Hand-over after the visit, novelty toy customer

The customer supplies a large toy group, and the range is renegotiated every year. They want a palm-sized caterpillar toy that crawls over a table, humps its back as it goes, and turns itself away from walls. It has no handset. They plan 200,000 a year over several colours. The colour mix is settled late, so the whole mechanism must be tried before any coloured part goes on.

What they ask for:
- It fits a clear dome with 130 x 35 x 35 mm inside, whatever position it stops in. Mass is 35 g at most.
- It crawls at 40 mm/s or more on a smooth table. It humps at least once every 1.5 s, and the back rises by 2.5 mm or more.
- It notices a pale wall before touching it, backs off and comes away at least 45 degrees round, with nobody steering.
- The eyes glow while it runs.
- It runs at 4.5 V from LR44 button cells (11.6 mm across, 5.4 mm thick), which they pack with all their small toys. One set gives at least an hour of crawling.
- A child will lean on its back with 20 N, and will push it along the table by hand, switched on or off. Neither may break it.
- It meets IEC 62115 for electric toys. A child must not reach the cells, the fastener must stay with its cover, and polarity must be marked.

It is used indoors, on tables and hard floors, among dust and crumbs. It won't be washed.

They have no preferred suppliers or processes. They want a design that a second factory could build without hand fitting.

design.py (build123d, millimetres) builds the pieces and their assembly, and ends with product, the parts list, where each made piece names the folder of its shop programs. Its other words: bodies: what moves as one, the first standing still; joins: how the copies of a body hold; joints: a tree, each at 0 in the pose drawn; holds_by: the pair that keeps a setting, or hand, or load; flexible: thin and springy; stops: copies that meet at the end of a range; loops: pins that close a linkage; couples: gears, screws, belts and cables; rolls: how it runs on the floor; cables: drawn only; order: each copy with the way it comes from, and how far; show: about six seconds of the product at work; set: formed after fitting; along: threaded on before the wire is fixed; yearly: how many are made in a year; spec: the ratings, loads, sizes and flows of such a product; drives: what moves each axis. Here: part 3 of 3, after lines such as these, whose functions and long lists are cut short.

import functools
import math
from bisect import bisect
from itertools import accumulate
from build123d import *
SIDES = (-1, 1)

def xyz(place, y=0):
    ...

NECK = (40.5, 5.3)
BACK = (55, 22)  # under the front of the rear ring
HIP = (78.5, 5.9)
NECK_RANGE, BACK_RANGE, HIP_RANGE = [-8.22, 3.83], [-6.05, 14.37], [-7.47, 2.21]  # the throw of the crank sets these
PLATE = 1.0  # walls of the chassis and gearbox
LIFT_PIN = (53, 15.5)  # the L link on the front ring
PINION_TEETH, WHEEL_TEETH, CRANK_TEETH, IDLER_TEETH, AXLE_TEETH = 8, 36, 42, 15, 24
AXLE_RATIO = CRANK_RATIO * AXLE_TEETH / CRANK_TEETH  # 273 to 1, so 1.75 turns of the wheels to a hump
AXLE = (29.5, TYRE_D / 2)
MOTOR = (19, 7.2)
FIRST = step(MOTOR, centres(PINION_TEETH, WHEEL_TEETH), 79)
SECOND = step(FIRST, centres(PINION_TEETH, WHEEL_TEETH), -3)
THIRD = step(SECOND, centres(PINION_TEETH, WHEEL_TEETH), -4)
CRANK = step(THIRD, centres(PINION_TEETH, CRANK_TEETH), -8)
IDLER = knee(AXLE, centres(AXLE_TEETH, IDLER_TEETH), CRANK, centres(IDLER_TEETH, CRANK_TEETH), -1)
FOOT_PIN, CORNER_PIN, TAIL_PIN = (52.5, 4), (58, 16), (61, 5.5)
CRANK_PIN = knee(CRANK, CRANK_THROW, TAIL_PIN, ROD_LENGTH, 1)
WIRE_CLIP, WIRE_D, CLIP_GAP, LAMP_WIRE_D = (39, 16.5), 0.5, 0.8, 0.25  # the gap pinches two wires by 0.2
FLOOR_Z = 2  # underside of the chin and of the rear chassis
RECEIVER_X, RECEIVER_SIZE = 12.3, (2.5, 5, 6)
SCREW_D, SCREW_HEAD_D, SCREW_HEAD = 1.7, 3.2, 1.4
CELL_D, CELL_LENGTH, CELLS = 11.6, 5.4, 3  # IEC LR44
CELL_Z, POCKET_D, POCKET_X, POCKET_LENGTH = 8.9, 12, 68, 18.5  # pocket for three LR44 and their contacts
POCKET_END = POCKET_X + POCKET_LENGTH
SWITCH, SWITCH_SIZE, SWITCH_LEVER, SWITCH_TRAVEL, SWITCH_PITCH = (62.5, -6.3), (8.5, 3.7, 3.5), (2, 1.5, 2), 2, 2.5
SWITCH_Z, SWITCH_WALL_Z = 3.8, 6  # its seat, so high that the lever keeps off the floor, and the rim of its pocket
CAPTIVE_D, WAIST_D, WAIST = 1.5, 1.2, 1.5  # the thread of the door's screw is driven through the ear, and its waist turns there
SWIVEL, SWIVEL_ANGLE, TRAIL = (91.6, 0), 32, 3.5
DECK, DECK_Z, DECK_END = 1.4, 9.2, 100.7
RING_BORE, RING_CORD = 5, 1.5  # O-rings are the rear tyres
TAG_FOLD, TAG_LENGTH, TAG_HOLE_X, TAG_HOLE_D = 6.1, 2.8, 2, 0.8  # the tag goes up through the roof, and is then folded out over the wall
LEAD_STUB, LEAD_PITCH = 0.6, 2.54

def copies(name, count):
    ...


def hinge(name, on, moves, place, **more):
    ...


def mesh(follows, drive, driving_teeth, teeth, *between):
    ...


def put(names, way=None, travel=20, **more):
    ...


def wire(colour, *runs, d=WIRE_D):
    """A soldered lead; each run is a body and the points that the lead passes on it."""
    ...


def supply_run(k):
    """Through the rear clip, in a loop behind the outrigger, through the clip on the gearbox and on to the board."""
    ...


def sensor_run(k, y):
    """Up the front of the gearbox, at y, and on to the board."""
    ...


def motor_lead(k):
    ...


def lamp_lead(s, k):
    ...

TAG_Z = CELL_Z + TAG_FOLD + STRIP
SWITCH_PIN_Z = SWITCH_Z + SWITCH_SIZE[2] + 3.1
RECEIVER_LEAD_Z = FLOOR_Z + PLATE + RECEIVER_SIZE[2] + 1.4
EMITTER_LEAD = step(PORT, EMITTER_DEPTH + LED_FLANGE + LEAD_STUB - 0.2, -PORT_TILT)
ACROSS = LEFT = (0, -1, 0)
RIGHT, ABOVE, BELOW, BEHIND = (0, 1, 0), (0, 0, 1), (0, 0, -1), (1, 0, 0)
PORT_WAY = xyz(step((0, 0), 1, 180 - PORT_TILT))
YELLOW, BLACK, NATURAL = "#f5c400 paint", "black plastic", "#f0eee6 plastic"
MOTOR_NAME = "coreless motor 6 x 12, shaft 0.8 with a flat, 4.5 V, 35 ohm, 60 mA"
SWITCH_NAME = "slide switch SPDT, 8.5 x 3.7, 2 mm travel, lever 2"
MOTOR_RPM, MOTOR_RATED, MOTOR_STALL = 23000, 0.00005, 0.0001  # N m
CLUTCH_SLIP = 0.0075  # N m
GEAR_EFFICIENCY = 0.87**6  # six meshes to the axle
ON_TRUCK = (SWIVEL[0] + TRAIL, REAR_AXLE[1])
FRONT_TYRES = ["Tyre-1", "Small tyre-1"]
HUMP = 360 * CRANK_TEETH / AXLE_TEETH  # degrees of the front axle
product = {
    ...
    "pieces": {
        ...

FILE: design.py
        "Bracket screw": {"bought": f"TAPPING {SCREW_D}x6", "finish": "blackened steel"},
        "Tail screw": {"bought": f"TAPPING {SCREW_D}x5"},
        "Door screw": {"bought": "captive tapping screw 1.7 x 5, waisted", "material": "steel", "finish": "zinc steel", "grams": 0.14,
                       "threads": [{"male": True, "d": SCREW_D, "pitch": -0.6, "from": [0, 0, -WAIST], "to": [0, 0, -5]}]},
        "Rear tyre": {"bought": f"ORING {RING_BORE}x{RING_CORD}"},
        "Motor can": {"bought": MOTOR_NAME, "material": "steel, nickel plated", "finish": "nickel", "grams": 1.33},
        "Motor shaft": {"bought": MOTOR_NAME, "material": "stainless steel", "finish": "steel", "grams": 0.07},
        "Cell": {"bought": "alkaline button cell LR44, 1.5 V, 0.12 Ah", "material": "steel, nickel plated", "finish": "nickel", "grams": 1.95},
        "Switch body": {"bought": SWITCH_NAME, "material": "zinc steel", "finish": "zinc steel", "grams": 0.24},
        "Switch lever": {"bought": SWITCH_NAME, "material": "pom", "finish": BLACK, "grams": 0.04},
        "Emitter": {"bought": "infrared LED 3 mm, 940 nm, 20 mA, 0.03 W", "material": "epoxy", "finish": "#1c2030 plastic", "grams": 0.08},
        "Eye lamp": {"bought": "red LED 0603 on leads, 20 mA, 0.04 W", "material": "epoxy", "finish": "clear", "grams": 0.002},
        "Receiver": {"bought": "infrared receiver module 38 kHz, 2.7 to 5.5 V, 0.5 mA", "material": "epoxy", "finish": BLACK, "grams": 0.2},
    },
    "bodies": {
        "head": ["Gearbox left-1", "Gearbox right-1", "Head shell-1"],
        "motor rotor": ["Motor shaft-1", "Motor pinion-1"],
        "first gear": ["Compound gear-1"],
        "second gear": ["Compound gear-2"],
        "third gear": ["Last pinion-1", "Last wheel-1"],
        "crank": ["Crank gear-1"],
        "idler": ["Idler-1"],
        "front wheels": ["Front axle-1", "Axle gear-1", "Clutch hub-1", "Clutch spring-1", *copies("Front wheel", 2), *FRONT_TYRES],
        "curved rod": ["Curved rod-1"],
        "straight link": ["Straight link-1", "Pivot pin-4"],
        "l link": ["L link-1"],
        "front ring": ["Front ring-1", "Pivot pin-5", "Pivot pin-6", "Pivot pin-7"],
        "rear ring": ["Rear ring-1", *copies("Hinge bracket", 2), *copies("Bracket screw", 2)],
        "tail": ["Rear chassis-1", "Tail shell-1", "Cell door-1", "Switch body-1", "Long pin-4", "King pin-1", "Tail screw-1", "Door screw-1", *copies("Pivot pin", 2), *copies("Cell contact", 2), *copies("Cell", CELLS)],
        "switch lever": ["Switch lever-1"],
        "swivel": ["Swivel-1", "Pivot pin-8"],
        "rear wheels": ["Long pin-5", "Fast wheel-1", "Rear tyre-1"],
        "loose wheel": ["Loose wheel-1", "Rear tyre-2"],
    },
    "joins": [
        *[[pin, "Gearbox left-1", "press"] for pin in [*copies("Gear pin", 4), "Long pin-1", "Long pin-3", "Pivot pin-3"]],
        ["Long pin-2", "Gearbox right-1", "press"],
        ["Motor can-1", "Gearbox right-1", "press"],
        ["Motor pinion-1", "Motor shaft-1", "press"],
        ["Last wheel-1", "Last pinion-1", "press"],  # moulded on, it shrinks on to the teeth
        *[[piece, "Front axle-1", "press"] for piece in ["Clutch hub-1", *copies("Front wheel", 2)]],
        # the tyres are stretched on by 3 %
        *[[tyre, wheel, "press"] for tyre, wheel in zip(FRONT_TYRES + copies("Rear tyre", 2), [*copies("Front wheel", 2), "Fast wheel-1", "Loose wheel-1"])],
        ["Fast wheel-1", "Long pin-5", "press"],
        ["Pivot pin-8", "Swivel-1", "press"],
        ["Pivot pin-4", "Straight link-1", "press"],
        *[[f"Pivot pin-{k}", "Front ring-1", "press"] for k in (5, 6, 7)],
        *[[pin, "Rear chassis-1", "press"] for pin in [*copies("Pivot pin", 2), "Long pin-4", "King pin-1"]],
        *[[contact, "Rear chassis-1", "stake"] for contact in copies("Cell contact", 2)],
        ["Switch body-1", "Rear chassis-1", "glue"],
        *[[piece, "Head shell-1", "glue"] for piece in ["Sensor ring-1", *copies("Eye", 2)]],
        ["Eye lamp-1", "Gearbox left-1", "glue"],
        ["Eye lamp-2", "Gearbox right-1", "glue"],
        ["Emitter-1", "Gearbox left-1", "glue"],  # the glue is black and also covers its back against stray light
        ["Receiver-1", "Chin-1", "glue"],
    ],
    "joints": [
        hinge("front axle", "head", "front wheels", AXLE),
        hinge("idler", "head", "idler", IDLER),
        hinge("crank", "head", "crank", CRANK),
        hinge("third gear", "head", "third gear", THIRD),
        hinge("second gear", "head", "second gear", SECOND),
        hinge("first gear", "head", "first gear", FIRST),
        hinge("motor", "head", "motor rotor", MOTOR),
        hinge("crank pin", "crank", "curved rod", CRANK_PIN),
        hinge("link foot", "head", "straight link", FOOT_PIN),
        hinge("link corner", "straight link", "l link", CORNER_PIN),
        hinge("neck", "head", "front ring", NECK, range=NECK_RANGE),
        hinge("back", "front ring", "rear ring", BACK, range=BACK_RANGE),
        hinge("hip", "rear ring", "tail", HIP, range=HIP_RANGE),
        {"name": "swivel", "type": "hinge", "on": "tail", "moves": "swivel", "at": (*SWIVEL, DECK_Z), "axis": ABOVE, "range": [-SWIVEL_ANGLE, 0], "holds_by": "load"},
        hinge("rear axle", "swivel", "rear wheels", ON_TRUCK),
        hinge("loose wheel", "swivel", "loose wheel", ON_TRUCK),  # it turns on the axle, which itself turns in the swivel
        {"name": "switch", "type": "slide", "on": "tail", "moves": "switch lever", "at": (*SWITCH, SWITCH_Z), "axis": BEHIND, "range": [0, SWITCH_TRAVEL]},
    ],
    "stops": [{"joint": "swivel", "at": at, "between": ["Pivot pin-8", "Rear chassis-1"]} for at in (-SWIVEL_ANGLE, 0)],
    "loops": [{"between": between, "at": xyz(place), "axis": ACROSS} for between, place in ((["l link", "front ring"], LIFT_PIN), (["l link", "tail"], TAIL_PIN), (["curved rod", "tail"], TAIL_PIN))],
    # The motor drives the axle and the crank; the train is listed from the axle back to the motor
    "couples": [
        mesh("idler", "front axle", AXLE_TEETH, IDLER_TEETH, "Idler-1", "Axle gear-1"),
        mesh("crank", "idler", IDLER_TEETH, CRANK_TEETH, "Crank gear-1", "Idler-1"),
        mesh("third gear", "crank", CRANK_TEETH, PINION_TEETH, "Last pinion-1", "Crank gear-1"),
        mesh("second gear", "third gear", WHEEL_TEETH, PINION_TEETH, "Compound gear-2", "Last wheel-1"),
        mesh("first gear", "second gear", WHEEL_TEETH, PINION_TEETH, "Compound gear-1", "Compound gear-2"),
        mesh("motor", "first gear", WHEEL_TEETH, PINION_TEETH, "Motor pinion-1", "Compound gear-1"),
    ],
    # The clutch slips before the motor stalls, and so sets the peak.
    "drives": [{"joint": "front axle", "by": ["Motor can-1", "Motor shaft-1"], "rated": round(MOTOR_RATED * AXLE_RATIO * GEAR_EFFICIENCY, 4),
                "peak": round(min(MOTOR_STALL * AXLE_RATIO * GEAR_EFFICIENCY, CLUTCH_SLIP), 4), "speed": round(6 * MOTOR_RPM / AXLE_RATIO)}],
    "rolls": {"along": [-1, 0, 0], "wheels": [["front axle", *FRONT_TYRES], ["rear axle", "Rear tyre-1"], ["loose wheel", "Rear tyre-2"]], "driven_by": "front axle"},
    # Supply: three LR44 in series, 4.5 V, 35 mA crawling and 93 mA stalled. They can't give over 0.5 A, so there is no fuse.
    # Front contact (plus), slide switch, board J1 with a diode against cells the wrong way round; back by the rear contact. The switch cuts everything.
    # A 5.1 V Zener across the rail takes what the motor generates when the toy is pushed.
    # Motor: DRV8837 bridge (1.8 A) on J2. Emitter: bursts of 0.7 mA from the controller on pads D3. Receiver: pads U3, fed through an RC filter.
    # Eye lamps: 2 mA each on pads D1 and D2. Both supply wires are extra-flexible 32 AWG (19 x 0.05), and hang in a loop for the 5.6 mm that the body stretches.
    # They come cut to length, with a ring printed where each clip grips them.
    # All that is wired sits on the gearbox, the chin or the rear chassis, and is soldered and tried before the first shell goes on; no lead goes to a shell.
    "cables": [
        wire("red", ["tail", (POCKET_X - TAG_HOLE_X, 0, TAG_Z), (POCKET_X - TAG_HOLE_X, -1.2, TAG_Z + 0.4), (65.4, -4.4, 14.7), (SWITCH[0] + SWITCH_PITCH, SWITCH[1], 12), (SWITCH[0] + SWITCH_PITCH, SWITCH[1], SWITCH_PIN_Z)]),
        wire("red", ["tail", (*SWITCH, SWITCH_PIN_Z), (SWITCH[0] - 0.1, SWITCH[1] - 0.3, 11.3), (61, -7.7, 11.1)], *supply_run(0)),
        wire("black", ["tail", (POCKET_END + TAG_HOLE_X, 0, TAG_Z), (POCKET_END + 1.2, -0.1, 16.1), (POCKET_END - 1, -0.4, 16.7), (78, -2.5, 16.2), (70, -4.9, 15), (63, -6.8, 14), (60.6, -7, 11.8)], *supply_run(1)),
        wire("red", motor_lead(0)),
        wire("blue", motor_lead(1)),
        *[wire(colour, lamp_lead(s, k), d=LAMP_WIRE_D) for s in SIDES for k, colour in enumerate(("black", "red"))],
        *[wire(colour, ["head", xyz(EMITTER_LEAD, s * LEAD_PITCH / 2), (13, s * 1.9, 16.8), *sensor_run(k, s * 1.7)]) for colour, s, k in (("red", -1, 1), ("black", 1, 2))],
        *[wire(colour, ["head", (RECEIVER_X, lead, RECEIVER_LEAD_Z), (RECEIVER_X, lead + 0.15 * y, RECEIVER_LEAD_Z + 0.8), (12.4, y, 13), *sensor_run(k, 0.85 * y)])
          for colour, lead, y, k in (("white", -1.5, -3.3, 0), ("black", 0, 2.9, 3), ("red", 1.5, 3.9, 4))],
    ],
    "order": [
        put("Gearbox left-1"),
        put(copies("Gear pin", 4), RIGHT),
        {"group": "last gear", "steps": [put("Last pinion-1"), put("Last wheel-1", LEFT, 6)]},  # comes moulded in one
        *[put(piece, RIGHT) for piece in [*copies("Compound gear", 2), "@last gear", "Crank gear-1", "Long pin-3", "Idler-1"]],
        {"group": "axle", "steps": [put("Front axle-1"), *[put(piece, RIGHT) for piece in ("Clutch spring-1", "Axle gear-1", "Clutch hub-1")]]},
        put("@axle", RIGHT, 25),
        *[put(piece, RIGHT) for piece in ("Straight link-1", "Pivot pin-3", "L link-1", "Pivot pin-4", "Curved rod-1", "Control board-1", "Emitter-1")],
        {"group": "motor half", "steps": [put("Gearbox right-1"), put(["Motor can-1", "Motor shaft-1"], LEFT), put("Motor pinion-1", LEFT)]},
        put("@motor half", RIGHT, 25),
        put(copies("Gearbox screw", 2), RIGHT),
        put("Eye lamp-1", LEFT, 6),
        put("Eye lamp-2", RIGHT, 6),
        {"group": "left wheel", "steps": [put("Front wheel-1"), put("Tyre-1", RIGHT, 8)]},
        put("@left wheel", LEFT, 10),
        {"group": "right wheel", "steps": [put("Front wheel-2"), put("Small tyre-1", LEFT, 8)]},
        put("@right wheel", RIGHT, 10),
        {"group": "fast wheel", "steps": [put("Fast wheel-1"), put("Rear tyre-1", RIGHT, 6)]},
        {"group": "loose wheel", "steps": [put("Loose wheel-1"), put("Rear tyre-2", RIGHT, 6)]},
        {"group": "truck", "steps": [put("Swivel-1"), put("@loose wheel", RIGHT, 8), put("Long pin-5", RIGHT, 12), put("@fast wheel", LEFT, 8)]},
        {"group": "rear chassis", "steps": [put("Rear chassis-1"), put([*copies("Cell contact", 2), "King pin-1"], BELOW), put(["Switch body-1", "Switch lever-1"], ABOVE),
                                            put("@truck", BELOW), put("Pivot pin-8", ABOVE)]},
        put("@rear chassis", BEHIND),
        put("Long pin-4", RIGHT),
        {"group": "chin", "steps": [put("Chin-1"), put("Nose-1", ABOVE, 12), put("Receiver-1", ABOVE, 12)]},
        put("@chin", BELOW),
        # here all leads are soldered, with the board lying open, and the bare chassis is tried
        {"group": "head shell", "steps": [put("Head shell-1"), put("Sensor ring-1", PORT_WAY, 10), put("Eye-1", LEFT, 6), put("Eye-2", RIGHT, 6)]},
        put("@head shell", ABOVE, 30),
        put(copies("Head screw", 2), BELOW),
        put("Front ring-1", ABOVE, 30),
        put("Long pin-1", LEFT, 12),
        put(["Long pin-2", "Pivot pin-5"], RIGHT),
        *[put(piece, LEFT) for piece in ("Hinge bracket-1", "Pivot pin-6")],
        *[put(piece, RIGHT) for piece in ("Hinge bracket-2", "Pivot pin-7")],
        put("Rear ring-1", ABOVE, 30),
        put(copies("Bracket screw", 2), BELOW, 25),
        put("Tail shell-1", ABOVE, 30),
        put("Pivot pin-1", LEFT, 10),
        put("Pivot pin-2", RIGHT, 10),
        put("Tail screw-1", BELOW),
        *[put(cell, BELOW) for cell in copies("Cell", CELLS)],
        put("Cell door-1", path=[(-1.7, 0, -0.4), (0, 0, -10)], turn={"at": (POCKET_END, 0, FLOOR_Z + PLATE), "axis": ACROSS, "angle": 12}),
        put("Door screw-1", BELOW),
    ],
    "show": [
        {"move": {"switch": SWITCH_TRAVEL}, "seconds": 0.3},
        {"light": True, "seconds": 0.3},
        {"move": {"front axle": 3 * HUMP}, "seconds": 3.4, "steady": True},
        {"move": {"front axle": 2.8 * HUMP, "swivel": -SWIVEL_ANGLE}, "seconds": 0.4},
        {"move": {"front axle": 2 * HUMP}, "seconds": 1, "steady": True},
        {"move": {"front axle": 3 * HUMP, "swivel": 0}, "seconds": 1.2},
    ],
    "spec": {"size": [110, 30, 30], "grams": 29, "volts": CELLS * 1.5, "loads": [{"on": "Rear ring-1", "newtons": 20, "way": BELOW}]},
}
